**Six-axis robot arm for compact spot-welding cells**

**Who needs it**
- Builders of welding cells for car-body suppliers, who buy robots from our range and stand them close to their fixtures.
- We supply the arm ready to anchor to the floor, with hose package and automatic tool changer. The control cabinet exists.

**Goals**
- 400 a year. Middle price: cost matters, but downtime costs our buyers more.
- Payload 120 kg, its centre up to 200 mm in front of the robot's own flange.
- Reach 1,803 mm to the wrist centre.
- Work all round, with no dead sector.
- At 1.3 m from the turning axis, the wrist centre gets from 0.5 to 1.9 m above the floor.
- At least 100°/s on the three main axes and 150°/s on the wrist axes.
- Repeatability ±0.1 mm.

**Limits**
- Complete unit at most 900 kg.
- Floor area at most 1 × 1 m, on concrete.
- Spatter, dust and cooling water: IP65.
- Two-shift work; cables and hoses last five years.
- The arm holds its position when power fails.
- Solid stops on the main axes withstand a runaway at full load and speed.
- Any motor can be changed by itself, and the wrist comes off as a unit.
- ISO 10218-1.

**Must fit**
- Robot flange: ISO 9409-1-125-6-M10. Tools: ISO 9409-1-100-6-M8.
- Cabinet: 400 V servo outputs on a 24B heavy-duty plug; data and 24 V on an 8-pole M23 plug.
- Tool media: water feed, water return and air, in 18 × 12 mm hoses.

**Shop and suppliers**
- Machining, grinding, gear cutting, sheet metal and welding in house; suppliers for castings, forgings, mouldings, extrusions, heat treatment, coatings, electronics and drive components.

---

## What 120 kg asks of each joint

Changer and extension put the tool's face 255 mm in front of the robot's flange, so I size for 120 kg there, beyond the brief's 200 mm. With the arm level, the payload alone loads A2 with 120 × 9.81 × 1.92 m = 2,260 N m. The arm's own weight adds an estimated 2,300 N m.

| Axis | Static load, N m | Reducer rated / peak, N m | Motor × ratio, before losses | Speed |
|---|---|---|---|---|
| A1 | none | 5,000 / 11,000 | 27 × 219 = 5,913 | 123°/s |
| A2 | about 4,600 | 5,000 / 11,000 | 5,913 | 114°/s |
| A3 | about 1,700 | 2,000 / 4,500 | 12 × 201 = 2,412 | 120°/s |
| A4 | about 600 | 620 / 1,200 | 6.5 × 141.9 = 922 | 179°/s |
| A5 | about 600 | 620 / 1,200 | 6.5 × 143.5 = 933 | 172°/s |
| A6 | 320 with the load 272 mm off axis | 320 / 650 | 6.5 × 115 = 748 | 220°/s |

A1 is the fastest-turning drive: 123 × 219 / 6 = 4,490 rpm, against the motor's 4,500. Each motor has a spring-closed brake. At A2 it holds 45 × 219 = 9,855 N m, twice the load.

All six reducers are bought cycloidal units whose own bearings carry the joint; at A5 a ball bearing on the far side shares the load.

## Layout: where the weight goes

The reach is 350 mm to A2, 830 mm of link arm, and 620 mm of forearm set 70 mm below A3: 350 + 830 + 624 = 1,804 mm.

| Choice | Alternative | Why it loses |
|---|---|---|
| No balancer | Spring or gas balancer on A2 | 4,600 N m is within the reducer's 5,000, if the arm's estimated weight holds; a balancer adds weight and sweeps space behind the arm |
| Link arm on one side | Fork round the column | The forearm returns to the middle plane, so the payload hangs only 120 mm beside the A2 bearings: 141 N m |
| Wrist motors behind the elbow | Motors at the wrist | Three motors of 7.2 kg at the wrist add about 200 N m to A2 and A3, most of A3's reserve |
| Pedestal 300 mm high | Base on the floor | At 1.3 m out the wrist centre reaches 2.09 m; without the pedestal, 1.79 m |

## A stiff chain of castings

The link arm is a hollow box, 120 mm deep and 196 mm wide at its waist, with 14 mm walls. Its section modulus there is about 267 cm³, so even the full A2 peak torque gives 11,000 / 267 = 41 MPa. Tripled at the edge of the lifting thread, that is 123 MPa, under the 195 MPa fatigue limit of EN-GJS-400 iron. Its stiffness and castability settle the choice.

At the floor, the same peak torque alone pulls on eight M20 anchors on a 600 mm circle: 4 × 11,000 / (8 × 0.6) = 9.2 kN on the worst one.

At 400 a year a sand-casting pattern pays and a die does not. Cores make the hollows. Castings get draft, mostly 3 mm of stock on cut faces, and bosses behind deep threads.

| Pieces | Material | Process |
|---|---|---|
| Base, column, link arm, fork, tilting body | ductile iron | sand cast, milled |
| Forearm housing, connector box, oval and junction covers | aluminium A356 | sand cast, milled |
| Wrist housing, neck lid, tool spacer | aluminium 6061-T6 | turned |
| Motor plate, leg covers | aluminium 6061-T6 | milled |
| Pedestal | steel S235 | laser cut, rolled, welded, then machined |
| Spur and bevel gears | 16MnCr5 | hobbed or milled, case-hardened, superfinished |
| Drive shafts | 42CrMo4 | turned, splined, induction-hardened, ground |
| Hose-box brackets | steel S355 | laser cut, bent |
| Hose-box hood | ABS | thermoformed |

## Three drives through one forearm

Wrist motors 92 mm square stand at a pitch of 96 mm. Spur pairs of module 2 with 37 and 59 teeth span exactly that: 2 × (37 + 59) / 2 = 96. The pinion's 78 mm tip passes the motor's 80 mm seat, so the A4 and A5 motors come out with their pinions.

Three shafts run inside each other: 45 mm outside for A4, 28 mm for A5 and 15 mm for A6. Splines let them slide together and take up the stack's length. Mitre pairs and three spur gears in each fork leg carry A5 and A6 round the joint. Shims set the mitre meshes.

The price is play. With 0.16 mm in each spur mesh, 0.14 mm in the mitre pair and 0.08 mm in the sliding spline, the A5 train has 0.024 rad ahead of its 90:1 reduction. That is 0.12 mm at the tool's face, 470 mm from A5, whenever the load on A5 reverses.

## Turning past a full circle, and still stopping

A fixed stop can never allow 360°. A1 therefore has a trailing one: a dog on the column carries a loose ring along until the ring meets a buffer. This gives ±185°.

Peak torque at 210 mm radius is 11,000 / 0.21 = 52 kN. Each buffer stands on a mild-steel sleeve that yields at 349 mm² × 235 MPa = 82 kN, or at 75 kN with the 215 MPa guaranteed for thick bar. In a crash it should fold at about 85 kN over 43 mm, which absorbs a good 3.6 kJ against an estimated 3.1 kJ in the moving arm. The drive must be cut off by then, since at peak torque it would add 52 kN × 43 mm = 2.2 kJ. The sleeve is then replaced.

A2 and A3 have polyurethane buffers on cast lugs, 2° past the software limits. These suit an overrun at set-up speed. For a runaway both need crush sleeves like A1's, sized for their own speed, drive and falling weight. A1's needs a thicker wall that takes 3.1 + 2.2 = 5.3 kJ in the same 43 mm, and a fifth more because the 3.1 is estimated; lugs, dog, ring and floor anchors have to be worked out for the higher forces. None of the changes I ask for is in the model below yet, and the stops and base loops hold up its release.

## Cables and hoses that must flex

Motor and data cables roll in one loop round the base's tower, and the tool hoses in another. The forearm's cables then run through the hollow link arm; the tool hoses are clamped outside it.

On the forearm the front hose lies in a U inside a flat box. A saddle travelling 155 mm pays out 310 mm, and a spring draws it back with 71 to 251 N (1.16 N/mm × 61 to 216 mm).

The base loops are the doubtful part. I estimate their tightest flexing radius at 57 to 84 mm, while 7.5 × the 12.3 mm cable asks for 92 mm. The base must grow taller until every bend keeps 92 mm, or more if the 18 mm hoses ask for it, and wider too, or the taller loops meet at A1's ends; a lower pedestal can make up for the height.

## Building it, and getting back in

1. Screw the A1 reducer under the column and the base to the reducer; bolt both to the pedestal.
2. Fit the A2 drive, then the link arm, through the opening in its hub.
3. Add the forearm with its A3 drive, the A4 tube from behind, then the wrist housing, A4 reducer and fork.
4. Slide the inner shafts in from the front, then the tilting body, leg gears and covers.
5. Fit the wrist motors, hose box, harness and changer; fill the oil rooms and zero the axes.

For service, a hole in the fork turns with A4 over each screw of its reducer, and the wrist comes off whole. Leg gears have pulling threads.

## Check against the brief

| Target | Verdict |
|---|---|
| 120 kg, centre at 200 mm | Met at the bare robot flange, with about 4,500 of 5,000 N m on A2 and 540 of 620 on A5. At 255 mm, 4,600 and 600 leave too little for estimated masses: these must be added up before release, and the reducers grow if need be; behind changer and extension a tool must be lighter, as below |
| Reach 1,803 mm | Met: 1,804 mm |
| All round | Met: ±185° |
| Wrist height 0.5 to 1.9 m | Met: up to 2.09 m; at 0.5 m it is √(0.95² + 0.49²) = 1.07 m from A2, within the 1.45 m reach |
| 100 and 150°/s | Met by gearing only: slowest 114 and 172°/s. Lifting at full reach, A2 then needs 4,600 × 1.99 = 9.2 kW from a 5.5 kW motor, and A3 all of its motor's 3.6 kW before losses, so neither can keep it up. Torque at speed and heat over the buyer's cycle must be worked out, and the motors grow if they fall short |
| ±0.1 mm | To be tested, once the play of all axes is added up: A5's gears alone take 0.12 mm |
| 900 kg | Met by estimate: 684 + 97 + 22 = 803 kg; to be added up again with the larger base and stops |
| 1 × 1 m | Met: 820 mm across, which leaves 180 mm for the wider base |
| IP65; ISO 10218-1 | IP65 to be tested; the hollows of base, column and link arm are not sealed, so each motor, plug and board box in them must be IP65 by itself. ISO 10218-1 missed until the stops hold at rated load and top speed, as it asks; its other clauses are still to be checked |
| Five years for cables and hoses | Missed in the base loops, which bend tighter than their thickest cable allows; the rest to be tested |
| Two-shift work | Not shown: the lives of reducers, bearings and gears have to be calculated |
| Holds without power | Met: a brake on every motor; the tightest, A4's, holds 9 × 141.9 = 1,277 N m against about 600 |
| Stops at full load and speed | A1 missed while its drive still pushes, and to be tested with it cut off; A2 and A3 missed |
| Motors and wrist exchangeable | Met: each motor leaves through its own well or seat, and the fork's hole reaches the wrist's screws |
| Tool, cabinet and media connections | Met, except that the media lines narrow to 12 mm outside in the front hose. To ask the buyer: do these pass enough water and air, or must hose and box grow? |
| Middle price | Not costed; due before release |

Weak spots still open:
- Behind the changer, a tool whose centre lies 200 mm beyond the extension may weigh only 87 kg: 87 × 9.81 × 0.67 = 572 N m, plus the wrist's own moment, fills A5's 620 N m. If the buyer's tools are heavier, which I must ask, the extension has to get shorter or the reducer larger.
- A2 has little left for equipment on the forearm; the mass sum will tell how much.
- Gear flanks are superfinished, not ground, so distortion from hardening stays in them; the first sets must be measured.
- The A5 tube has only 1 mm of wall under its keyway, whose fatigue strength is yet to be calculated.

design.py (build123d, millimetres) builds the pieces and their assembly, and ends with product, the parts list, where each made piece names the folder of its shop programs. Its other words: bodies: what moves as one, the first standing still; joins: how the copies of a body hold; joints: a tree, each at 0 in the pose drawn; stops: copies that meet at the end of a range; couples: gears, screws, belts and cables; followers: pushed along until they touch; springs: their two ends; cables: drawn only; order: each copy with the way it comes from, and how far; show: about six seconds of the product at work; stands: false if it is held, hung or bolted down; mounted: what a wall, door or bench holds; pushed: stays until it is moved on; yearly: how many are made in a year; spec: the ratings, loads, sizes and flows of such a product; drives: what moves each axis; tools: tool points with their payload; harnesses: wires and cables with their ends, holds and runs, cut to length; tolerances: datums, sizes and fits that matter, by piece. Part 1 of 6:

FILE: design.py
"""Compact six-axis robot arm, 120 kg at 1,803 mm, on its pedestal, with hose package and tool changer.

Each link has a frame of its own: x forward, y to the left, z up, with the link arm upright and the forearm level.
"""
import math
from functools import cache
from typing import NamedTuple

from build123d import *


# ---- Axes
PEDESTAL_H = 300
A2_X, A2_Z = 350, 690
LINK_L = 830
A4_Z = -70  # the forearm's line runs below A3
FOREARM_L = 620
FLANGE_X = 215
HEADING, LEAN, WRIST_DOWN = -90, 32, 90
A1_RANGE, A2_RANGE, A3_RANGE, A5_RANGE = 185, (-145, 45), (-130, 150), 120  # the controller's limits
OVERRUN = 2  # degrees from those limits to the buffers of A1, A2 and A3

# ---- Fits and general sizes
PRESS = 0.01  # a ground journal is this much over the bore of its bearing or gear (k5), and a housing this much under its bearing (N7)
SHRUNK = 0.03  # a hub that goes on hot or a bearing's seat in aluminium is this much under size, and a pin that goes in frozen this much over
TIGHT = 0.05  # a ring that is driven into a casting is this much over size
SLIP, WIDE_SLIP = 0.04, 0.1  # a spigot is this much under a bored seat, and under a wide one that only holds a seal
PILOT_PLAY = 0.02  # the ground pilot of a motor or reducer (h6) in its register (H6 or J7)
LEAD = 0.5  # lead-in chamfer
EDGE_BREAK, CAST_BREAK = 0.3, 0.5  # on cut edges that a hand meets; the second follows a cast outline and is not drawn
STOCK = 3  # machining stock on castings
DRAFT, LEAST_DRAFT = 2, 1.1
PITCH = {3: 0.5, 4: 0.7, 5: 0.8, 6: 1, 8: 1.25, 10: 1.5, 12: 1.75, 16: 2, 20: 2.5}
CLEAR = {3: 3.4, 4: 4.5, 5: 5.5, 6: 6.6, 8: 9, 10: 11, 12: 13.5, 16: 17.5, 20: 22}
CAP_HEAD = {3: (5.5, 2.5), 4: (7, 3), 5: (8.5, 4), 6: (10, 5), 8: (13, 6), 10: (16, 8), 12: (18, 10), 16: (24, 14), 20: (30, 17)}  # ISO 4762: head, key
BUTTON_HEAD = {5: (9.5, 2.75, 3), 6: (10.5, 3.3, 4), 8: (14, 4.4, 5)}  # ISO 7380: head, height, key
SUNK_HEAD = 2.24  # ISO 10642: head over thread
KEY_W, KEY_L, KEY_DEPTH = 5, 16, 3  # DIN 6885 A
KEY_RISE = {5: 2, 8: 3, 10: 3}  # a key's height over its shaft, by width
KEY_PLAY = 0.3
KEYWAY_W = KEY_W - 0.02  # P9, in the shafts
CIRCLIPS = {17: (1, 16.2, 3.8, 2.3, 3.3), 25: (1.2, 23.9, 4.4, 3, 4.2), 40: (1.75, 42.5, 5.8, 3.9, 7)}  # DIN 471, and DIN 472 for 40: thickness, groove, lug, width, gap
CLIP_PLAY = 0.1
CORD, THIN_CORD, SPONGE_CORD = 2.5, 1.5, 4
CORD_GROOVES = {CORD: (3.3, 2), THIN_CORD: (2, 1.2), SPONGE_CORD: (5, 2.9)}  # width and depth: O-rings are squeezed 20 %, sponge rubber 28 %
PLUG_D, PLUG_L = 10, 8  # DIN 906, M10 x 1
LAND, LIP_SQUEEZE = 0.1, 0.2  # a shaft seal's track is ground this much under size (h11), and its lip is stretched by this much a side
BUFFER_STUD = (10, 15)  # thread and length
NOTCH_PIN_D, NOTCH_PIN_L, NOTCH_DEPTH = 10, 10, 1.2


def seat(x, y, z, way, across):
    return Location(Plane((x, y, z), x_dir=across, z_dir=way))


def up(x=0, y=0, z=0):
    return Pos(x, y, z)


def down(x=0, y=0, z=0):
    return seat(x, y, z, (0, 0, -1), (1, 0, 0))


def right(x=0, y=0, z=0):
    return seat(x, y, z, (0, -1, 0), (1, 0, 0))


def left(x=0, y=0, z=0):
    return seat(x, y, z, (0, 1, 0), (1, 0, 0))


def front(x=0, y=0, z=0):
    return seat(x, y, z, (1, 0, 0), (0, 1, 0))


def rear(x=0, y=0, z=0):
    return seat(x, y, z, (-1, 0, 0), (0, -1, 0))


def radial(r, angle, z):
    return Rot(0, 0, angle) * front(r, 0, z)


def polar(r, angle):
    return r * math.cos(math.radians(angle)), r * math.sin(math.radians(angle))


def circle_of(d, count, start=None):
    return tuple(polar(d / 2, (180 / count if start is None else start) + 360 * k / count) for k in range(count))


def corners_of(w, h):
    return tuple((sx * w / 2, sy * h / 2) for sx, sy in ((1, 1), (-1, 1), (-1, -1), (1, -1)))


class Screws(NamedTuple):
    """A set of like screws. face: the mouth of the tapped holes, z toward the heads; grip: from there to under the heads."""
    face: Location
    points: tuple
    m: int
    length: int
    grip: float
    kind: str = "Cap"

    def at(self, place):
        return self._replace(face=place * self.face)

    def places(self, z=0):
        return [self.face * Pos(x, y, z) for x, y in self.points]

    @property
    def thread(self):
        return math.ceil(self.length - self.grip + 1.5 * PITCH[self.m])

    @property
    def drilled(self):
        return math.ceil(self.thread + 2 * PITCH[self.m])

    @property
    def core(self):
        return round(self.m - PITCH[self.m], 1)


class Rolled(NamedTuple):
    """A rolled sheet about z, with its middle on +x, and one row of screws."""
    r: float
    t: int
    span: float
    z0: float
    z1: float
    screw_angles: tuple
    screw_z: float
    m: int = 6
    length: int = 12

    def screws(self, *middles):
        return [Screws(radial(self.r, middle + a, self.screw_z), ((0, 0),), self.m, self.length, self.t, "Button") for middle in middles for a in self.screw_angles]


class Groove(NamedTuple):
    """A turned groove, from the diameter of the shaft or bore to that of its floor."""
    d: float
    floor: float
    z0: float
    z1: float


def clip_groove(d, z):
    return Groove(d, CIRCLIPS[d][1], z, z + CIRCLIPS[d][0] + CLIP_PLAY)


def spigot_groove(d, z):
    width, depth = CORD_GROOVES[CORD]
    return Groove(d, d - 2 * depth, z - width / 2, z + width / 2)


class Stop(NamedTuple):
    """Two buffers, back to back on a cast lug. place: z is the joint's axis, level with the buffers, and x runs through the lug.

    What strikes them stands at r and at +-angle when it meets them: a face, or a pin of that diameter. A long buffer lies slanted, along its chord.
    """
    place: Location
    r: int
    angle: int
    buffer: int
    length: int
    pin: int = 0
    slant: int = 0

    def struck(self, side):
        return Rot(0, 0, side * self.angle) * Pos(self.r, 0) * Rot(0, 0, -side * self.slant)

    def seats(self):
        lean = math.tan(math.radians(LEAST_DRAFT))
        return [self.place * self.struck(s) * seat(0, -s * (self.length + self.pin / 2), 0, (0, s, lean), (1, 0, 0)) for s in (1, -1)]

    def studs(self):
        return [Screws(place, ((0, 0),), *BUFFER_STUD, 0) for place in self.seats()]


class Gauge(NamedTuple):
    """A mastering cartridge: its thread, its hexagon, and how far under that the tip of its feeler and the reference notch lie."""
    m: int
    pitch: float
    length: int
    flats: int
    tip: int
    reach: int


class Spline(NamedTuple):
    """An involute spline, or the splined length of a bore."""
    teeth: int
    z0: float
    z1: float


EYE_BOSS_D, EYE_BOSS_L = 36, 42  # behind a lifting thread in a cast wall


def lifting_thread(place):
    return Screws(place, ((0, 0),), 16, 27, 0)  # for an eyebolt DIN 580 M16


class Reducer(NamedTuple):
    """A cycloidal reducer: z = 0 is the face that its case is screwed to, and its carrier's face lies at z = out."""
    d: int
    flange: int
    pilot: int
    pilot_l: int
    nose: int
    carrier: int
    out: int
    recess: int
    bearing: int
    input_d: int
    input_from: int
    bore: int
    key: int
    case_screws: Screws
    carrier_screws: Screws


class Motor(NamedTuple):
    """A servo motor: z = 0 is its flange face, the shaft points to +z, the sockets sit on its +x side."""
    side: int
    length: int
    flange: int
    pilot: int
    circle: int
    shaft: int
    shaft_l: int
    key: int
    rotor: int
    stack: int
    angled: bool
    screws: Screws
    shoulder: int = 2
    plugs: tuple = ("M23", "M23")  # for power and resolver


# ---- Bought drive units
MAIN_GEAR = Reducer(325, 46, 270, 40, 76, 240, 88, 0, 20, 56, 40, 32, 10, Screws(up(), circle_of(298, 16), 12, 65, 46), Screws(up(z=88), circle_of(190, 16), 16, 40, 18))
ELBOW_GEAR = Reducer(250, 34, 204, 28, 58, 180, 70, 0, 14, 44, 130, 24, 8, Screws(up(), circle_of(226, 16), 10, 55, 34), Screws(up(z=70), circle_of(132, 16), 12, 40, 20))
WRIST_GEAR = Reducer(170, 26, 136, 16, 26, 124, 30, 76, 8, 54, 16, 40, 0, Screws(up(), circle_of(154, 16), 6, 30, 19), Screws(up(z=30), circle_of(104, 12), 8, 25, 10))
WRIST_SPLINE = Spline(46, -2, 14)  # in the wrist reducer's hollow input, between two plain pilots
HAND_GEAR = Reducer(146, 24, 116, 14, 24, 104, 40, 40, 8, 24, 45, 17, 5, Screws(up(), circle_of(131, 12), 6, 30, 17), Screws(up(z=40), circle_of(62, 12), 8, 25, 10))
ELBOW_PLUGS = [radial(ELBOW_GEAR.d / 2, angle, ELBOW_GEAR.flange / 2) for angle in (0, 180)]  # fill and drain, with the forearm upright
MAIN_MOTOR = Motor(155, 245, 16, 130, 165, 32, 58, 10, 90, 135, True, Screws(down(), circle_of(165, 4), 10, 30, 16), plugs=("M40", "M23"))
ELBOW_MOTOR = Motor(126, 212, 14, 110, 130, 24, 50, 8, 68, 115, False, Screws(down(), circle_of(130, 4), 8, 30, 14))
WRIST_MOTOR = Motor(92, 205, 9, 80, 100, 14, 40, 5, 54, 125, True, Screws(down(), circle_of(100, 4), 6, 20, 9), 14, ("M17", "M17"))
MOTOR_PILOT_L = 3
PILOT_RING_Z, CARRIER_RING, MOTOR_RING_OVER = -3, 116, 2  # O-rings: on a reducer's pilot, in a hollow carrier's face, and round a motor's pilot
SEAL_STRETCH, SEAL_LIP, SEAL_SQUEEZE = 3, 2.5, 0.5  # the flange's seal is this much under its seat, and its lip is pressed back on the reducer's case
SOCKET_D, SOCKET_H, SOCKET_GAP = {"M17": 26, "M23": 26, "M40": 40}, 20, 12

# ---- Pedestal
FLOOR_RING_D, FLOOR_RING_BORE, FLOOR_RING_T = 820, 540, 15
TOP_RING_D, TOP_RING_BORE, TOP_RING_T = 705, 540, 23
SHELL_D, SHELL_T = 684, 8
SHELL_H = PEDESTAL_H - FLOOR_RING_T - TOP_RING_T
SHELL_WINDOW_W, SHELL_WINDOW_H, SHELL_WINDOW_Z = 270, 66, 72
# The floor's M20 anchors stand behind the windows, and drill and socket bar reach them through the top ring
ANCHOR_HOLES, ANCHOR_ACCESS_D = circle_of(600, 4, 19.5) + circle_of(600, 4, -19.5), 32
RING_TOOLING_HOLES = circle_of(590, 4)

# ---- Base
FOOT_D, FOOT_FLATS, FOOT_T = 660, 640, 28
FOOT_PAD_W, FOOT_PAD_R, FOOT_PAD_ANGLES = 190, 274, (0, 90, 270)
FOOT_POCKETS = ((22, 68), (112, 136), (224, 248), (292, 338))  # from and to, in degrees
FOOT_PITCH = 600
FOOT_SCREWS = Screws(up(), corners_of(FOOT_PITCH, 140) + corners_of(140, FOOT_PITCH), 20, 50, FOOT_T)
FOOT_PINS, FOOT_PIN, FOOT_PIN_SHANK = circle_of(FOOT_PITCH, 2), (16, 22), (12, 12)  # DIN 6321, one round and one flattened: diameter, length
FOOT_LEDGE_ANGLES, FOOT_LEDGE_R, FOOT_LEDGE_Z, FOOT_LEDGE_W = (45, 122, 238, 315), 284, 52, 130
DRUM_R, DRUM_Z0, DRUM_Z1, WRAP_T = 270, 88, 331, 4
RIM_R = DRUM_R - WRAP_T / 2
DECK_Z, SILL_Z, TROUGH_R = 24, 110, 254  # the cable loops roll in a trough between the tower and the sill that carries the wrap
TOWER_R, BASE_WALL, HEAD_SEAT_D, TOWER_HOLE = 170, 20, 228, 150
DRAIN_D, DRAINS = 8, corners_of(214, 370)  # in the deck
A1_SEAT_Z = 330
A1_GEAR = down(z=A1_SEAT_Z) * Rot(0, 0, 180)
TOWER_Z = A1_SEAT_Z - MAIN_GEAR.out
REGISTER = 6  # depth of the recess that centres a carrier
PORCH_X, PORCH_W, PORCH_Z, NICHE_H = -284, 364, 285, 74
PORCH_WINDOW = (264, 84, 216)  # width, height, middle
POST_ANGLES = (137, 143)
OIL_DRAIN, OIL_DRAIN_WALL = rear(PORCH_X, 0, 55), 29  # a hose leads here from the lowest point of the A1 reducer
BRIDGE_Z = 100  # the hose crosses the trough under a bridge
# A1 turns more than once, so its stop trails: a dog on the column takes a loose ring along, until the ring's slot ends on a buffer
TRAIL_Z, TRAIL_T, TRAIL_PLAY = 239, 25, 0.5
TRAIL_NOSE_R, TRAIL_BORE_R, TRAIL_R, TRAIL_SLOT_R, TRAIL_FRAME_R = 138, 160, 182, 238, 248
DOG_ANGLE, TRAIL_BAR_ANGLE = 7, 9  # half the width of the dog and of the ring's nose, and the width of the bar at each end of the slot
TRAIL_ANGLE = A1_RANGE + OVERRUN - 180 + 2 * DOG_ANGLE
# Each buffer is a pad on a soft steel sleeve. The sleeve stands the drive's peak torque (52 kN, against 82 kN to yield).
# In a crash it folds at about 85 kN over 43 mm, 3.6 kJ; the arm, stretched out with its load at full speed, brings 3.1 kJ.
CRUSH_D, CRUSH_WALL, CRUSH_L, CRUSH_FLOOR, CRUSH_PAD_T, CRUSH_PAD_SPIGOT = 40, 3, 70, 8, 12, 8
CRUSH_SCREW = Screws(up(), ((0, 0),), 10, 25, CRUSH_FLOOR)
A1_STOP = Stop(up(z=TRAIL_Z + TRAIL_T / 2) * Rot(0, 0, 180), 210, 31, CRUSH_D, CRUSH_L + CRUSH_PAD_T, slant=11)
CRUSH_SCREWS = [CRUSH_SCREW.at(place) for place in A1_STOP.seats()]
DOG_SEAT = up(z=MAIN_GEAR.flange) * Rot(0, 0, 180)
DOG = A1_GEAR * DOG_SEAT
DOG_FOOT, DOG_FOOT_T, DOG_H = (136, 170, -40, 40), 18, 34
DOG_SCREWS = Screws(up(), tuple(p for p in MAIN_GEAR.case_screws.points if p[0] > 100), 12, 70, 6)  # four of the reducer's screws hold it down
DOG_DOWEL, DOG_DOWEL_SUNK = (16, 40), 22  # two hardened dowels in the reducer's flange take its 180 kN in a crash, at 450 MPa in shear
DOG_DOWELS = [up(*polar(149, angle)) for angle in (22.5, -22.5)]
DOG_DOWEL_HOLE = 16.2  # takes up the scatter of the reducer's holes; the dowels bear long before the screws do
WRAP = Rolled(RIM_R, WRAP_T, 135, DRUM_Z0, DRUM_Z1, (-62, -21, 21, 62), 99)
LINER_T = 3
LINER = Rolled(RIM_R - LINER_T, LINER_T, WRAP.span - 1, SILL_Z + 1, DRUM_Z1 - 1, (), 0)  # the loops lean on it as they roll
STRIP = Rolled(RIM_R, WRAP_T, 72, PORCH_Z + 2, DRUM_Z1, (-30, -10, 10, 30), 297)
PANEL_W, PANEL_H, PANEL_Z, PANEL_T = 344, 170, 195, 6
PANEL_BOX_W, PANEL_BOX_H, PANEL_BOX_Y, PANEL_DEPTH, PANEL_WALL = 304, 106, 21, 40, 8
PANEL = rear(PORCH_X, 0, PANEL_Z)
PANEL_SCREWS = Screws(up(), corners_of(322, 140), 6, 16, PANEL_T)
POWER_SOCKET_AT, DATA_SOCKET_AT, MEDIA_AT = (-68, 21), (25, 21), ((80, 41), (80, 1), (115, 21))
POWER_CUTOUT, DATA_CUTOUT = (112, 36), 20
COUPLING_THREAD, HOSE_TAIL = 16, 20  # M16 x 1.5, and the barbed tail behind it
PARTITION_X, PARTITION_T, WEEP_D, SHROUD_L = 52, 5, 5, 20  # a wall parts the water from the sockets, whose backs are potted
WEEP = right(MEDIA_AT[2][0], PANEL_BOX_Y - PANEL_BOX_H / 2, 16)
POWER_SOCKET_SCREWS = Screws(up(*POWER_SOCKET_AT, PANEL_DEPTH), corners_of(130, 32), 4, 10, 4)  # heavy-duty housing, size 24B
INSERT_SCREWS = Screws(up(), corners_of(104, 27), 3, 10, POWER_SOCKET_SCREWS.grip)  # its insert stays on the harness: it enters from behind, and is screwed from the front
INSERT_FACE = (96, 30)
DATA_SOCKET_SCREWS = Screws(up(*DATA_SOCKET_AT, PANEL_DEPTH), corners_of(28, 28), 4, 10, 4)

# ---- Rotating column. Rows: y, then the circles (x, z, r) that its side view wraps: rear foot, front foot, hub, shoulder
COLUMN_MID = (0, (-218, 300, 34), (152, 300, 50), (350, 690, 181), (-200, 512, 50))
COLUMN_RIGHT = (COLUMN_MID,
                (-45, (-218, 300, 32), (152, 300, 48), (350, 690, 179), (-200, 512, 48)),
                (-80, (-217, 300, 29), (152, 300, 45), (350, 690, 177), (-200, 511, 44)),
                (-104, (-215, 300, 25), (150, 300, 41), (350, 690, 175), (-200, 509, 38)))
COLUMN_LEFT = (COLUMN_MID,
               (65, (-197, 300, 32), (134, 300, 48), (348, 688, 170), (-184, 507, 46)),
               (115, (-135, 310, 38), (112, 312, 48), (344, 685, 157), (-140, 507, 45)),
               (155, (10, 375, 45), (110, 385, 45), (340, 683, 139), (-10, 540, 45)),
               (182, (140, 500, 40), (195, 495, 40), (338, 683, 124), (130, 585, 40)))
COLUMN_WALL = 14
CHEEK_Y = COLUMN_RIGHT[-1][0]
DISC_Z0, DISC_Z1 = 338, 358
HUMP_Z = 381  # over the A1 reducer, under the board's box
A2_SEAT_Y = -108
A2_GEAR = right(A2_X, A2_SEAT_Y, A2_Z) * Rot(0, 0, 180)
MAIN_BOSS_D, MAIN_MOTOR_FACE_D, MAIN_MOTOR_BACK = 340, 198, 58  # the motor's flange lies this far behind the reducer's
A1_WELL = ((43, -41, 45), (43, 41, 45), (-85, 16, 70), (-85, -16, 70))
A2_WELL = ((A2_X, A2_Z, 104), (250, 655, 72))
CABLE_SLOT = (-204, 10, 50, 130)  # x, y, width, length
NAME_PLATE = (-239, -20, 430, 140, 104)  # x, y, z, width, height of the recess at the rear
BACK_LAND, BACK_LAND_L = right(180, 0, 799) * Rot(0, 0, 31), 150  # a flat on the column's back, which stands out toward the right edge
BOARD_BOX, JUNCTION_PLATE, JUNCTION_T = right(25, CHEEK_Y, 452), right(-15, CHEEK_Y, 615), 8
JUNCTION_BOX = JUNCTION_PLATE * Pos(0, 0, JUNCTION_T)
JUNCTION_SCREWS = Screws(up(), ((-45, -6), (72, -16), (5, 28)), 6, 20, JUNCTION_T)
DUCT, DUCT_DEPTH = ((-113, -93, 36), (10, -12, 33)), 78
DUCT_WINDOW = (76, 44, up(-100, -84) * Rot(0, 0, 33))  # through plate and cheek
JUNCTION_PAIR, PAIR_L, PAIR_W, PAIR_H = up(30) * Rot(0, 0, 20), 60, 40, 34  # the plug and socket that part the arm's motor cables
PAIR_SCREWS = Screws(JUNCTION_PAIR, corners_of(70, 32)[::2], 4, 10, 4)
BOX_L, BOX_W, BOX_DEPTH, BOX_WALL, BOX_RIM, BOX_RIM_T = 184, 94, 92, 4, 13, 6
SPOT_FACE_D, SPOT_FACE_DEPTH = 12, 1.5  # under the heads of screws on a cast flange
BOX_SCREWS = Screws(up(), corners_of(90, 108), 5, 12, BOX_RIM_T - SPOT_FACE_DEPTH, "Button")
BOARD_GLAND, BOARD_GLAND_THREAD, BOARD_BUNDLE_D = BOARD_BOX * Pos(62, 0), 40, 18  # M40 x 1.5
BOARD_L, BOARD_W, BOARD_R, BOARD_T, BOARD_X, STANDOFF_H = 100, 64, 3, 1.6, -18, 8
BOARD_HOLES = corners_of(91, 55)
BOARD_POSTS = Screws(up(BOARD_X), BOARD_HOLES, 3, 6, 0)
COLUMN_GLAND, SUPPLY_GLAND = right(-188, CHEEK_Y, 400), right(-198, CHEEK_Y, 468)
A2_STOP_AT, A2_LUG_Y = 228.5, -160
A2_STOP = Stop(right(A2_X, -134, A2_Z) * Rot(0, 0, A2_STOP_AT), 216, 23, 50, 50)
GEAR_ROOF, GEAR_ROOF_T = MAIN_MOTOR_BACK - 2, MAIN_MOTOR_BACK - MAIN_GEAR.pilot_l - 4  # the wall between a main reducer's oil and the column's hollow
A1_FILLER, FILLER_L = up(-92, -66, A1_SEAT_Z + GEAR_ROOF), 190  # a pipe brings it up to the mouth of the motor's well
A2_PLUGS = [right(A2_X, A2_SEAT_Y + MAIN_GEAR.pilot_l + 1, A2_Z) * radial(177, angle, 0) for angle in (-45, 35)]  # drain and fill, in the front of the hub
A2_PLUG_WALL, PLUG_THREAD_L, TWIST_DRILL_POINT = 50, 12, 0.3
COLUMN_EYES = [lifting_thread(p) for p in (up(A2_X, 0, A2_Z + COLUMN_MID[3][2]), up(-60, 225, DISC_Z1 + 1), up(-60, -225, DISC_Z1 + 1))]  # they lift the whole robot

# ---- Link arm. Rows: y, radius at A2, half width at the waist, radius at A3
LINK_ROWS = ((-112, 186, 98, 135), (-160, 180, 91, 128), (-200, 164, 77, 115), (-232, 130, 54, 96))
LINK_IN, LINK_OUT = LINK_ROWS[0][0], LINK_ROWS[-1][0]
WAIST_Z, WAIST_R = 500, 700
LINK_WALL = 14
LINK_EARS = [(s, A2_STOP_AT + s * (A2_STOP.angle + OVERRUN) + limit + 90) for s, limit in zip((-1, 1), A2_RANGE)]  # side and angle of the faces that meet the A2 buffers
LINK_LUG = (*polar(198, A2_STOP_AT), 30, -164, -204)  # x, z, radius, from y, to y: carries the A2 gauge cartridge
EAR_H, A3_PIN_LUG_H = 46, 44
A3_PIN_AT, A3_PIN_L, A3_PIN_SUNK, A3_LUG_Y = 178, 70, 37, -109
A3_STOP = Stop(right(y=-89) * Rot(0, 0, A3_PIN_AT + sum(A3_RANGE) / 2 + 90), 158, 180 - (A3_RANGE[1] - A3_RANGE[0]) // 2 - OVERRUN, 40, 40, 30)
A3_PIN = right(0, LINK_IN, LINK_L) * down(*polar(A3_STOP.r, A3_PIN_AT))
LINK_EYE = lifting_thread(seat(95, -138, WAIST_Z, (1, -0.15, 0), (0, 0, 1)))
A3_SEAT_Y = -76
A3_GEAR = right(y=A3_SEAT_Y) * Rot(0, 0, 180)
SHOULDER_COVER_T, ELBOW_COVER_T = 8, 4
WEB_HOLE, WEB_BOSS_D, TOOLING_D, TOOLING_HOLES = 56, 100, 8, circle_of(80, 2, 0)
SHOULDER_OPENING, SHOULDER_COVER_D = 220, 252
ELBOW_OPENING, ELBOW_COVER_D = 156, 186
SHOULDER_COVER_SCREWS = Screws(up(), circle_of(236, 6, 0), 5, 16, SHOULDER_COVER_T, "Countersunk")
ELBOW_COVER_SCREWS = Screws(up(), circle_of(170, 4), 5, 12, ELBOW_COVER_T, "Countersunk")
LINK_SLOT = (-20, 290, 44, 140)  # x, z, width, length: the harness goes in here
LINK_GLAND = right(0, LINK_OUT, LINK_L - 130)

# ---- Forearm. Rows: x, half width, bottom, top, corner radius
ARM_REAR, ARM_NOSE, ARM_HALF = -208, 200, 72
ARM_ROWS = ((ARM_REAR - STOCK, ARM_HALF, -228, 88, 30), (-140, 71, -214, 90, 34), (-60, 68, -184, 92, 42), (30, 70, -160, 84, 54), (120, 74, -150, 36, 68), (ARM_NOSE + STOCK, 76, -146, 6, 73))
ARM_ROOM = ((ARM_REAR - STOCK, 47, -211, 71, 42), (-175, 52, -210, 75, 44), (-140, 56, -200, 78, 40), (-60, 55, -171, 80, 36), (30, 58, -148, 71, 44), (120, 60, -138, 20, 54), (160, 56, -130, -12, 52))
ELBOW_R = 129
A3_MOTOR_Y, A3_PAD_D, A3_PAD_T = 74, 172, 18
A3_MOTOR = right(y=A3_MOTOR_Y) * Rot(0, 0, 180)
SEAL_PLATE_T, SEAL_PLATE_GAP = 10, 1  # it shuts the A3 reducer's oil off from the forearm's hollow, and lies clear of the reducer's pilot
LEDGE_T, LEDGE_HOLE = 9, 152  # the plate is screwed to this ledge
SEAL_PLATE_SCREWS = Screws(up(), circle_of(172, 4), 5, 20, SEAL_PLATE_T, "Countersunk")
BULKHEAD_X, BULKHEAD_T, BULKHEAD_HOLE, BULKHEAD_SEAL_L = -110, 32, 56, 25
BULKHEAD = rear(BULKHEAD_X, 0, A4_Z)
RETAINER_D, RETAINER_HOLE, RETAINER_BAR, RETAINER_T = 84, 60, (164, 24), 4  # it holds the A4 tube's bearing in the bulkhead
RETAINER_SCREWS = Screws(up(), circle_of(140, 2), 6, 16, RETAINER_T)
WHEEL_ROOM_D, WHEEL_ROOM_L = 126, 46
NOSE_BORE, NOSE_SPIGOT_L = 80, 10
MOTOR_PLATE_T, MOTOR_PITCH = 12, 96
MOTOR_X = ARM_REAR - MOTOR_PLATE_T
MOTOR_PLATE = rear(ARM_REAR, 0, A4_Z)
MOTOR_PLATE_SCREWS = Screws(up(), corners_of(130, 150) + corners_of(110, 274), 6, 25, MOTOR_PLATE_T)
MOTOR_PLATE_DOWELS, DOWEL_D, DOWEL_L = ((64, 105), (-64, -105)), 6, 20
NOSE_SCREWS, NOSE_DOWEL = Screws(up(), circle_of(110, 12), 10, 40, 20), up(55)  # driven through the wrist housing before its reducer goes on
NOSE, NOSE_RING = front(ARM_NOSE, 0, A4_Z), 132
ARM_PLUGS = [left(x, y, z) for x, y, z in ((-140, 71, A4_Z), (-180, 71.5, -168), (-60, 68, -132))]  # level and drain of the gear case, and a tell-tale for the dry hollow
ARM_WALL = 22

# ---- Wrist, from the wrist centre
FORK_REAR, FORK_SKIRT, NECK_FRONT = -240, 2, -134
NECK_D, NECK_FRONT_D, CHAMBER_D = 174, 152, 120
A4_GEAR = front(FOREARM_L + FORK_REAR - WRIST_GEAR.out, 0, A4_Z)
WRIST_HOUSING_L, WRIST_HOUSING_D = FOREARM_L + FORK_REAR - WRIST_GEAR.out - ARM_NOSE, 152
WRIST_SEAM, WRIST_ROOM_D = 78, 128
WRIST_PLUGS = [radial(WRIST_HOUSING_D / 2, angle, 45) for angle in (150, 270)]  # fill and drain of the A4 reducer
CASE_ACCESS, CASE_ACCESS_D = rear(FORK_REAR - FORK_SKIRT, 0, 77), 12  # A4 turns this hole over each screw of its reducer, and the wrist comes off whole
LEG_IN, LEG_FLOOR, LEG_OUT, LEG_WALL, LEG_COVER_T = 81, 91, 113, 13, 8
LEFT_APEX, RIGHT_APEX = -184, -172  # where the cross shafts meet the A4 line
LEFT_LEG = ((LEFT_APEX, 56), (LEFT_APEX / 2, 73), (0, 73))  # x and radius at each of the three gears
RIGHT_LEG = ((RIGHT_APEX, 56), (RIGHT_APEX / 2, 67), (0, 60))
CAP_D, CAP_H, CAP_EDGE, COVER_EDGE = 96, 7, 3, 1
CAP_DISH = (66, 1.5)  # diameter and depth of the sunken middle of the cap
SHAFT_RELIEF = (32, 2.5)  # in a cover, over each shaft's end
LEG_SCREW_IN, LEG_CORD_IN = 6, 11  # from the leg's outline
LEG_PLUG, NECK_PLUG = up(-78, 36, LEG_COVER_T), down(-172, 0, -82)
TILT_PLUGS = ((rear(-WRIST_GEAR.d / 2), 15), (left(110, 72), 30))  # place and wall for A5 and A6; the wrist is rolled to fill and to drain
A5_GEAR = left(y=LEG_IN - WRIST_GEAR.out)
A6_SEAT_X = 134
A6_GEAR = front(A6_SEAT_X)
TILT_RIGHT, TRUNNION_WALL = -76, 22
TRUNNION_SEAL, SEAL_SEAT_L = (60, 80, 8), 8.5  # DIN 3760
TRUNNION_BEARING_Y, TRUNNION_SHOULDER_D = TILT_RIGHT + SEAL_SEAT_L + 2, 73  # its seat opens inward, to be bored with the A5 reducer's
LID_D, LID_T, LID_LIP, LID_SPIGOT_L = 146, 5, 9, 7
LID_SCREWS = Screws(up(), circle_of(132, 4, 30) + circle_of(132, 4, 60), 5, 12, LID_T, "Countersunk")
A5_PAD, A5_PAD_W, LID_FLAT = ((26, 10), (53, 10), (53, 18.5), (44, 32.5), (26, 20)), 20, 67  # the buffers of A5 stand on two ledges of the lid
NECK_RELIEFS = [(60, 20, front(NECK_FRONT, 0, s * LID_D / 2)) for s in (1, -1)]  # past a buffer, the tilting body meets the neck here
TOOL_FLANGE_D, TOOL_FLANGE_L = 146, FLANGE_X - A6_SEAT_X - HAND_GEAR.out
TOOL_CIRCLE, TOOL_RIM_D, TOOL_BORE, TOOL_BORE_L, TOOL_PIN, TOOL_PIN_DEPTH = 125, 160, 80, 8, 10, 12  # ISO 9409-1-125-6-M10
TOOL_SCREWS = Screws(up(), circle_of(TOOL_CIRCLE, 6), 10, 30, 16)

# ---- Mastering. A dial gauge on the cartridge finds the bottom of the notch as each axis in turn passes A1 0, A2 -90, A3 140, A4 0, A5 90, A6 0
MAIN_GAUGE, WRIST_GAUGE = Gauge(12, PITCH[12], 24, 17, 26, 28), Gauge(8, 1, 8, 11, 9, 11)
HOLDER_L, HOLDER_W, HOLDER_T, HOLDER_NOSE = 82, 20, 8, 9
HOLDER_SCREWS = Screws(up(), ((51, 0), (65, 0)), 5, 16, HOLDER_T, "Countersunk")
OVER_NOTCH, HOLDER_OVER_NOTCH = Pos(0, 0, MAIN_GAUGE.reach), Pos(0, 0, WRIST_GAUGE.reach - HOLDER_T)
A1_NOTCH = Rot(0, 0, sum(POST_ANGLES) / 2) * up(260, 0, DRUM_Z1 + 2)
A2_MARK = right(y=A2_LUG_Y) * Rot(0, 0, A2_STOP_AT) * Pos(206, 0)
A2_NOTCH, GAUGE_WELL_D = Pos(A2_X, 0, A2_Z) * A2_MARK, 26
A3_NOTCH = right(y=A3_LUG_Y) * Rot(0, 0, 266) * Pos(168, 0)
A4_MARK = down(FORK_REAR - WRIST_GEAR.out - 13, 0, -WRIST_GEAR.d / 2)
A4_NOTCH = NOSE.inverse() * Pos(FOREARM_L, 0, A4_Z) * A4_MARK
A5_NOTCH = right(76, TILT_RIGHT)
A6_NOTCH = radial(TOOL_FLANGE_D / 2, 180, 3) * Rot(0, 0, -90)
A1_GAUGE, A2_GAUGE, A5_GAUGE = A1_NOTCH * OVER_NOTCH, A2_MARK * OVER_NOTCH, Rot(0, 90, 0) * A5_NOTCH * OVER_NOTCH
A3_GAUGE = Pos(0, 0, LINK_L) * Rot(0, 140 - 90, 0) * A3_NOTCH * OVER_NOTCH
A4_HOLDER, A6_HOLDER = A4_MARK * HOLDER_OVER_NOTCH, A6_GEAR * Pos(0, 0, HAND_GEAR.out) * A6_NOTCH * HOLDER_OVER_NOTCH

# ---- Wrist gearing
# Each reducer, the gear case, the neck and each leg has an oil room of its own. In the fork two seals stand back to back between two rooms,
# with grease between their lips. The oil is not drawn
TUBE_SEAL, ELBOW_SEAL, WHEEL_SEAL, CARTRIDGE_SEAL = (45, 62, 8), (44, 62, 8), (25, 47, 7), (17, 35, 7)  # DIN 3760 A
NECK_SEAL, NOSE_SEAL, STUB_SEAL = (28, 35, 4), (15, 21, 3), (45, 52, 4)  # narrow series G
# After hardening all flanks are superfinished to Ra 0.4, and each bore or journal is ground true to its teeth in a pitch-line chuck.
MODULE, FACE_W, BACKLASH = 2, 12, 0.08
PINION_TEETH, WHEEL_TEETH = 37, 59  # a pinion passes its motor's seat, so each motor comes off alone
LEG_TEETH, LEFT_IDLER_TEETH, RIGHT_IDLER_TEETH = 36, 56, 50
SPLINE_MODULE, SPLINE_PLAY, HOB_RUN_OUT = 0.8, 0.04, 10  # the three drives slide together on splines, which take up the stack's length
BEVEL_MODULE, BEVEL_TEETH, BEVEL_FACE, BEVEL_BACKLASH, BEVEL_BACK = 3, 18, 11, 0.14, 40
BEVEL_ROOT_W = 2.1  # straight teeth whose gaps take a 2 mm cutter
# The fitter picks each shim. One under its flange moves a whole cartridge to set the mesh, and one under the circlip then takes up the end float.
# The A5 bevel gear lies between two: the rear one sets the mesh, the front one closes the stack. The lid's sets the A6 bevel gear.
CARTRIDGE_SHIM, BEVEL_SHIM, TUBE_SHIM, LID_SHIM = 0.5, 1, 0.5, 1  # each within 0.3 either way; all but the first to DIN 988
NECK_BEARING_Z = BEVEL_BACK - 1
BEARINGS = {"6201": (12, 32, 10), "6203": (17, 40, 12), "16005": (25, 47, 8), "6008": (40, 68, 15), "6808": (40, 52, 7), "6812": (60, 78, 10)}
A4_TUBE_D, A4_TUBE_BORE, A5_TUBE_D, A5_TUBE_BORE, A6_SHAFT_D, JOURNAL = 40, 30, 25, 17, 12, 17
A5_WHEEL_X, A4_WHEEL_X, PINION_L = -206, -178, 40
A5_WHEEL_L, A4_WHEEL_L, HUB_GRIP = 60, BULKHEAD_X - A4_WHEEL_X, 20
COUPLING_D, COUPLING_L = 23, 40
A4_SPLINE, A5_SPLINE, A6_SPLINE = Spline(WRIST_SPLINE.teeth, 351, 363), Spline(28, -162, -149), Spline(14, -177, -163)
STEADY, TUBE_NOSE = (15, 21, 15), 18  # a bush in the A5 tube's nose keeps the A6 shaft's whirling speed half again over its top speed
IDLER_LIP, IDLER_L = 1.5, 18
A4_TUBE_X = BULKHEAD_X - HUB_GRIP
A5_TUBE_END = FOREARM_L + LEFT_APEX - HUB_GRIP + TUBE_NOSE
A6_SHAFT_END = FOREARM_L + RIGHT_APEX + BEVEL_BACK + LID_SHIM + BEARINGS["6201"][2]
CARTRIDGE_D, CARTRIDGE_FLANGE_D, CARTRIDGE_FLANGE_T, GEAR_HUB_Y, GEAR_Y = 60, 85, 6, 88, 98
CARTRIDGE_SCREWS = Screws(up(z=LEG_FLOOR), circle_of(72, 4), 5, 12, CARTRIDGE_FLANGE_T, "Countersunk")
GEAR_END = GEAR_Y + FACE_W
PIN_END = GEAR_END + 2.4
SHAFT_END = PIN_END + BEVEL_SHIM

# ---- Hose package
HOSE_D, CONDUIT_D, BUNDLE_D, BRANCH_D = 47, 40, 36, 26  # conduit of size 40 to EN 61386; three tool hoses of 18 in their sleeve are as thick
CLAMP_WALL, CLAMP_W, CLAMP_FOOT_T = 5, 24, 5
HOSE_CLAMP_H, CONDUIT_CLAMP_H, BUNDLE_CLAMP_H, TWIN_PITCH = 38, 32, 27, 48
GLAND_THREAD = 50  # M50 x 1.5
TRAY_TILT, TRAY_T, TRAY_Z = 5, 8, 115
TRAY = Pos(ARM_NOSE, 0, TRAY_Z) * Rot(0, TRAY_TILT, 0)
HOOD = ((-8, -48), (-8, 232), (-372, 232), (-468, 156), (-468, 28), (-372, -48))
HOOD_H, HOOD_T, HOOD_RIM, HOOD_R, HOOD_DRAFT = 75, 3, 14, 24, 4
HOOD_SCREWS = Screws(up(z=TRAY_T), tuple((x, y) for x in (-50, -200, -350) for y in (-56, 240)), 5, 10, HOOD_T, "Button")
BRACKET_T, BRACKET_R, BRACKET_LEG, BRACKET_FOOT_W, BRACKET_TOP = 4, 4, 42, 80, (45, 150)
FRONT_PAD_Z, REAR_PAD_Z, REAR_BRACKET_X = 12, 96, -204
BRACKET_HOLE, BRACKET_FOOT_Y, BRACKET_TOP_Y = 29, (-27, 27), (88, 112, 136)
WING_Y = -104
RETRACTOR_Y, SADDLE_X, SADDLE_R, SADDLE_H, STROKE = 92, -305, 68, 52, 155  # the hose's U pays out twice the stroke
SADDLE_L, SADDLE_POCKET, GUIDE_D = 94, 60, 8
GUIDE_SUNK, INSERT_D, INSERT_L = 1.6, 7, 12
GUIDE_SCREWS = Screws(down(z=GUIDE_SUNK), ((-10, 0), (-50, 0)), 6, 21, 10)  # ISO 7379
SPRING_D, SPRING_WIRE, SPRING_Z, SPRING_FREE, SPRING_COILS = 30, 3, 32, 360, 36
ABUTMENT_X, ABUTMENT_T, MANDREL_D, MANDREL_L = -46, 20, 22, 140
ABUTMENT_W = 44
ABUTMENT_SCREWS = Screws(down(-ABUTMENT_T / 2), ((0, -13), (0, 13)), 8, 20, TRAY_T, "Button")
MANDREL_SCREW = Screws(down(), ((0, 0),), 10, 40, ABUTMENT_T)
SPRING_L = ABUTMENT_X - ABUTMENT_T - SADDLE_X + SADDLE_POCKET
COLLAR_R, COLLAR_T, COLLAR_EAR, COLLAR_EAR_T, COLLAR_GAP, COLLAR_FILLET = 88, 16, 108, 14, 2, 5
COLLAR_SCREW = Screws(right(COLLAR_EAR - 10, COLLAR_GAP / 2, COLLAR_T / 2), ((0, 0),), 8, 30, COLLAR_EAR_T + COLLAR_GAP)
COLLAR_PAD, COLLAR_TURN = left(0, COLLAR_R - 3, COLLAR_T / 2), -22
# A post carries the hose's clamp beside the tool changer, where clamp and hose end pass the fork over the whole of A5 and A6
POST_W, POST_T, POST_REACH = 30, 28, 40
POST_SCREWS = Screws(up(), ((-8, 0), (8, 0)), 6, 30, 18)
POST_CLAMP = rear(-POST_W / 2, -POST_REACH, POST_T - 13) * Rot(0, 0, 180)
COLLAR_CLAMP = COLLAR_PAD * POST_CLAMP
CHANGER_L, SPACER_D, SPACER_L, SPACER_WALL = 80, 132, 175, 12
SPACER_END, SPACER_RIM_D, SPACER_BORE, SPACER_CIRCLE, SPACER_PIN = 30, 125, 63, 100, 8  # its end takes the tool: ISO 9409-1-100-6-M8
SPACER_FACE = up(z=SPACER_L) * Rot(0, 0, -90)
SPACER_TOOL_SCREWS = Screws(SPACER_FACE, circle_of(SPACER_CIRCLE, 6), 8, 16, 0)
SPACER_SCREWS = Screws(up(), corners_of(78, 45), 10, 180, SPACER_L - 13)
SPACER_WASHER, SPACER_DOWEL = (20, 10.5, 2), up((SPACER_D - SPACER_WALL) / 2)  # ISO 7089, 300 HV, under their heads, and the dowel that clocks it on the changer
VALVE_BLOCK, VALVE_FLAT = left(0, SPACER_D / 2 - 1, SPACER_L - 31), 50
VALVE_SCREWS = Screws(VALVE_BLOCK, ((0, -11), (0, 11)), 6, 30, 23)
# Harness and tool hoses roll in two loops behind the wrap. Trough and disc lead their legs 280 apart, tower and liner guide them at the sides
BASE_LOOP, DISC_LOOP, LOOP_TOE = (206, 136), (222, 142), 8  # radius and angle of the clamps, and how far they point outward
LOOP_LENGTHS = (1185, 1215)
BASE_CLAMPS = [Rot(0, 0, s * BASE_LOOP[1]) * up(BASE_LOOP[0], 0, DECK_Z) * Rot(0, 0, s * LOOP_TOE - 90) for s in (1, -1)]
DISC_CLAMPS = [Rot(0, 0, s * DISC_LOOP[1]) * down(DISC_LOOP[0], 0, DISC_Z0) * Rot(0, 0, 90 - s * LOOP_TOE) for s in (1, -1)]
FLOOR_CLAMP = up(-118, 48, A1_SEAT_Z + GEAR_ROOF) * Rot(0, 0, 50)
CLAMP_TURN = Rot(0, 0, -15)  # the twin clamps point along their loops
RIM_CLAMP = radial(DRUM_R, -72, DISC_Z0 + 11) * CLAMP_TURN
COVER_CLAMP = up(-38, 85, SHOULDER_COVER_T) * Rot(0, 0, 90)
LINK_CLAMP = right(10, LINK_OUT, 500) * Rot(0, 0, 90)
ARM_CLAMP = front(ARM_NOSE, -88, 42) * CLAMP_TURN
TRAY_CLAMP, OUTLET = up(-134, 2 * RETRACTOR_Y, TRAY_T), up(-40, 0, TRAY_T)  # the hose is gripped at one end of its U, and slides through a trumpet at the other
OUTLET_D, OUTLET_BORE, OUTLET_L = 64, HOSE_D + 5, 36
OUTLET_SCREWS = Screws(down(), ((0, -18), (0, 18)), 5, 16, TRAY_T, "Countersunk")
TRAY_UNIONS, UNION_H, UNION_NECK = ((-38, 208), (-72, 188), (-38, 168)), 24, 16  # where the front hose parts from the rest
BRACKET_WINDOW, GUARD_T, GUARD_LIP = (20, 64, 80, 56), 2, 3  # y, z, width, height, and the rubber that lines it
UNDER_CLAMPS = (down(-130, 165), down(-260, 165))
COLLAR_SETBACK, COLLAR_SEAT_D = TOOL_BORE_L + 0.5, 143  # it lies in a groove behind the flange's rim
COLLAR_SHOULDER = TOOL_FLANGE_L - COLLAR_SETBACK - COLLAR_T  # it takes the hose's pull

# ---- Earth studs, one for each wire's end. The last on the base is outside, for the cell's bonding conductor
BASE_STUDS, COLUMN_STUDS, LINK_STUDS, ARM_STUDS = [[Screws(place, ((0, 0),), 6, 9, 0) for place in places] for places in (
    (up(-222, 64, DECK_Z), up(-208, 104, DECK_Z), rear(PORCH_X, 130, 70)),
    [up(x, y, A1_SEAT_Z + GEAR_ROOF) for x, y in ((-122, -12), (-114, -42))],
    [right(LINK_SLOT[0], LINK_IN - LINK_WALL, LINK_SLOT[1] - z) for z in (52, 22)],
    (left(-108, 68, 36),))]
ARM_STUD_SEAT_D = 30
EARTH_COLLAR = 4


def clamp_screw(place, length=14):
    return Screws(place, ((0, 0),), 8, length, CLAMP_FOOT_T, "Button")


# ---------------------------------------------------------------- Sketches and features that the pieces share
CUT = Mode.SUBTRACT
ON_FACE = (Align.CENTER, Align.CENTER, Align.MIN)


def wrapped(circles, place=up(), grow=0):
    """The outline that a belt takes anticlockwise round circles (x, y, r); a negative r is a hollow."""
    circles = [(Vector(x, y), r + grow) for x, y, r in circles]
    pairs = list(zip(circles, circles[1:] + circles[:1]))
    normals = [math.degrees(math.atan2((b - a).Y, (b - a).X) - math.acos((ra - rb) / (b - a).length)) for (a, ra), (b, rb) in pairs]
    with BuildSketch(place, mode=Mode.PRIVATE) as outline:
        with BuildLine():
            for k, ((a, ra), (b, rb)) in enumerate(pairs):
                start, end = normals[k - 1], normals[k]
                sweep = (end - start) % 360 - (360 if ra < 0 else 0)
                ThreePointArc(*[a + Vector(polar(ra, start + sweep * f)) for f in (0, 0.5, 1)])
                Line(a + Vector(polar(ra, end)), b + Vector(polar(rb, end)))
        make_face()
    return outline.sketch


def rounded(w, h, r, place=up()):
    return wrapped([(x, y, r) for x, y in corners_of(w - 2 * r, h - 2 * r)], place)


def oval(length, width, place=up()):
    return wrapped([(s * (length - width) / 2, 0, width / 2) for s in (-1, 1)], place)


def polygon(corners, place=up()):
    """A closed outline through corners (u, v) or (u, v, fillet radius)."""
    with BuildSketch(place, mode=Mode.PRIVATE) as outline:
        points = [c[:2] for c in corners]
        turning = sum(a[0] * b[1] - a[1] * b[0] for a, b in zip(points, points[1:] + points[:1]))
        Polygon(*(points if turning > 0 else points[::-1]), align=None)
        for corner in corners:
            if len(corner) > 2:
                fillet(outline.vertices().sort_by_distance((*corner[:2], 0))[0], corner[2])
    return outline.sketch


def sector(r0, r1, a0, a1, place=up()):
    with BuildSketch(place, mode=Mode.PRIVATE) as outline:
        with BuildLine():
            inner, outer = CenterArc((0, 0), r0, a0, a1 - a0), CenterArc((0, 0), r1, a0, a1 - a0)
            Line(inner @ 0, outer @ 0)
            Line(inner @ 1, outer @ 1)
        make_face()
    return outline.sketch


def turned(profile, place=up(), mode=Mode.ADD):
    """Revolves the corners (radius, z) about the z axis of place."""
    plane = Plane(place)
    return revolve(polygon(profile, place * Location(Plane.XZ)), Axis(plane.origin, plane.z_dir), mode=mode)


def boss(d, z0, z1, *places, mode=Mode.ADD):
    with Locations(*[p * Pos(0, 0, z0) for p in places or [up()]]):
        Cylinder(d / 2, z1 - z0, align=ON_FACE, mode=mode)


def bore(d, z0, z1, *places):
    boss(d, z0, z1, *places, mode=CUT)


def seat_bore(d, depth, place):
    """A fitting bore that goes down from the face at place, with its lead-in."""
    turned([(0, -depth), (d / 2, -depth), (d / 2, -LEAD), (d / 2 + LEAD, 0), (0, 0)], place, CUT)


def steps(*rows, inside=False):
    """The corners of a shaft or bore with steps (diameter, from, to), chamfered at both ends."""
    points = [(d / 2, z) for d, z0, z1 in rows for z in (z0, z1)]
    (r0, z0), (r1, z1), c = points[0], points[-1], LEAD if inside else -LEAD
    return [(r0 + c, z0), (r0, z0 + LEAD), *points[1:-1], (r1, z1 - LEAD), (r1 + c, z1)]


def round_piece(outside, inside=()):
    """A turned piece from the corners of its outside and of its bore, both with z rising."""
    turned([*outside, *(inside[::-1] or [(0, outside[-1][1]), (0, outside[0][1])])])

def tapped(*sets):
    """Blind tapped holes, with the tap drill's run-out and point."""
    for s in sets:
        with BuildPart(mode=Mode.PRIVATE) as hole:
            turned([(0, 1), (s.m / 2, 1), (s.m / 2, -s.thread), (s.core / 2, -s.thread), (s.core / 2, -s.drilled), (0, -s.drilled - 0.18 * s.core)])
        with Locations(*s.places()):
            add(hole.part, mode=CUT)


def tapped_through(s, wall):
    bore(s.m, -wall, 1, *s.places())


def cleared(s, top=None):
    """Clearance holes in the piece that the screws hold; counterbored if that piece reaches up to top."""
    bore(CLEAR[s.m], -1, s.grip + 1, *s.places())
    if s.kind == "Countersunk":
        with Locations(*s.places(s.grip - SUNK_HEAD * s.m / 2)):
            Cone(0, SUNK_HEAD * s.m / 2, SUNK_HEAD * s.m / 2, align=ON_FACE, mode=CUT)
    elif top:
        bore(counterbore(s), s.grip, top, *s.places())


def spot_faced(s):
    """Clearance holes in a cast flange, with a cut seat for each head."""
    cleared(s)
    bore(SPOT_FACE_D, 0, SPOT_FACE_DEPTH + 2, *s.places(s.grip))


def counterbore(s):
    return CAP_HEAD[s.m][0] + (1 if s.m < 8 else 2)


def hub_keyway(d, z0, z1, w=KEY_W):
    with Locations((0, 0, z0)):
        Box(d / 2 + KEY_RISE[w] + KEY_PLAY, w, z1 - z0, align=(Align.MIN, Align.CENTER, Align.MIN), mode=CUT)


def key_place(d, z):
    return seat(d / 2 - KEY_DEPTH, 0, z, (1, 0, 0), (0, 0, 1))


def shaft_keyways(keys):
    for d, z in keys:
        extrude(oval(KEY_L, KEYWAY_W, key_place(d, z)), KEY_W, mode=CUT)


def grooves(*rows):
    for g in rows:
        mouth = g.d + math.copysign(1, g.d - g.floor)
        turned([(g.floor / 2, g.z0), (mouth / 2, g.z0), (mouth / 2, g.z1), (g.floor / 2, g.z1)], mode=CUT)


def face_groove(ring_bore, place):
    """For an O-ring in the face at place."""
    (width, depth), r = CORD_GROOVES[CORD], (ring_bore + CORD) / 2
    turned([(r - width / 2, -depth), (r + width / 2, -depth), (r + width / 2, 0), (r - width / 2, 0)], place, CUT)


def cord_groove(circles, cord):
    """For a seal that runs round circles in a cover's joint face, which lies at z = 0."""
    width, depth = CORD_GROOVES[cord]
    extrude(wrapped(circles, grow=width / 2) - wrapped(circles, grow=-width / 2), depth, (0, 0, 1), mode=CUT)


def solid_of(feature, *sizes, **options):
    """One feature as a body of its own, such as a core."""
    with BuildPart(mode=Mode.PRIVATE) as body:
        feature(*sizes, **options)
    return body.part


def tapered(d, z0, z1, place):
    """A round boss or core print with draft: d across at z0, smaller toward z1."""
    return solid_of(turned, [(0, z0), (d / 2, z0), (d / 2 - abs(z1 - z0) * math.tan(math.radians(DRAFT)), z1), (0, z1)], place)


def crowned(solid, place, z0, z1):
    """What lies between z0 and z1 of place, with end faces that fall away to both sides of the parting at its y = 0."""
    fall = 300 * math.tan(math.radians(LEAST_DRAFT))
    with BuildPart(mode=Mode.PRIVATE) as body:
        add(solid)
        extrude(polygon([(0, z0), (300, z0 + fall), (300, z1 - fall), (0, z1), (-300, z1 - fall), (-300, z0 + fall)], place * front()), 300, both=True, mode=Mode.INTERSECT)
    return body.part


def drafted(circles, place, height, draft=DRAFT):
    """A wrapped outline that rises from place with draft."""
    return solid_of(loft, [wrapped(circles, place), wrapped(circles, place * Pos(0, 0, height), -abs(height) * math.tan(math.radians(draft)))])


def stop_lug(stop, root, top, grow=0):
    """The cast lug between a stop's buffers; root and top count from their level."""
    circles = []
    for s, across in ((-1, -1), (-1, 1), (1, 1), (1, -1)):
        corner = (stop.struck(s) * Pos(across * (stop.buffer / 2 - 1), -s * (stop.length + stop.pin / 2 + 3))).position
        circles.append((corner.X, corner.Y, 3 + grow - root * math.tan(math.radians(LEAST_DRAFT))))
    return drafted(circles, stop.place * Pos(0, 0, root), top - root, LEAST_DRAFT)


def block(w, h, r, place, height):
    """A cast pad or rib that rises from place."""
    return drafted([(x, y, r) for x, y in corners_of(w - 2 * r, h - 2 * r)], place, height, LEAST_DRAFT)


def pin_hole(d, depth, *places, point=0.2):
    """Blind holes that end in the drill's point."""
    for place in places:
        turned([(0, 1), (d / 2, 1), (d / 2, -depth), (0, -depth - point * d)], place, CUT)


def notch(place, x0, x1):
    extrude(polygon([(0, -NOTCH_DEPTH), (NOTCH_DEPTH, 0), (-NOTCH_DEPTH, 0)], place * front(x0)), x1 - x0, mode=CUT)


# ---------------------------------------------------------------- Pedestal
def make_floor_ring():
    with BuildPart() as ring:
        boss(FLOOR_RING_D, 0, FLOOR_RING_T)
        bore(FLOOR_RING_BORE, 0, FLOOR_RING_T)
        chamfer(ring.edges().filter_by(GeomType.CIRCLE), EDGE_BREAK)
        for d, points in ((CLEAR[20], ANCHOR_HOLES), (TOOLING_D, RING_TOOLING_HOLES)):
            bore(d, 0, FLOOR_RING_T, *[up(*p) for p in points])
    return ring.part


def make_pedestal_shell():
    half = math.degrees(SHELL_WINDOW_W / (SHELL_D - SHELL_T))
    with BuildPart() as shell:
        boss(SHELL_D, 0, SHELL_H)
        bore(SHELL_D - 2 * SHELL_T, 0, SHELL_H)
        for angle in range(0, 360, 90):
            extrude(sector(SHELL_D / 2 - 2 * SHELL_T, SHELL_D, angle - half, angle + half, up(z=SHELL_WINDOW_Z)), SHELL_WINDOW_H / 2, both=True, mode=CUT)
        fillet(shell.edges().filter_by(GeomType.LINE).filter_by(lambda e: abs(e.length - SHELL_T) < 0.01), SHELL_WINDOW_H / 3)
        chamfer([edge for face in shell.faces().sort_by(SortBy.AREA)[-2:] for edge in face.edges() if abs(edge.center().Z - SHELL_WINDOW_Z) < SHELL_WINDOW_H / 2 + 1], EDGE_BREAK)
    return shell.part
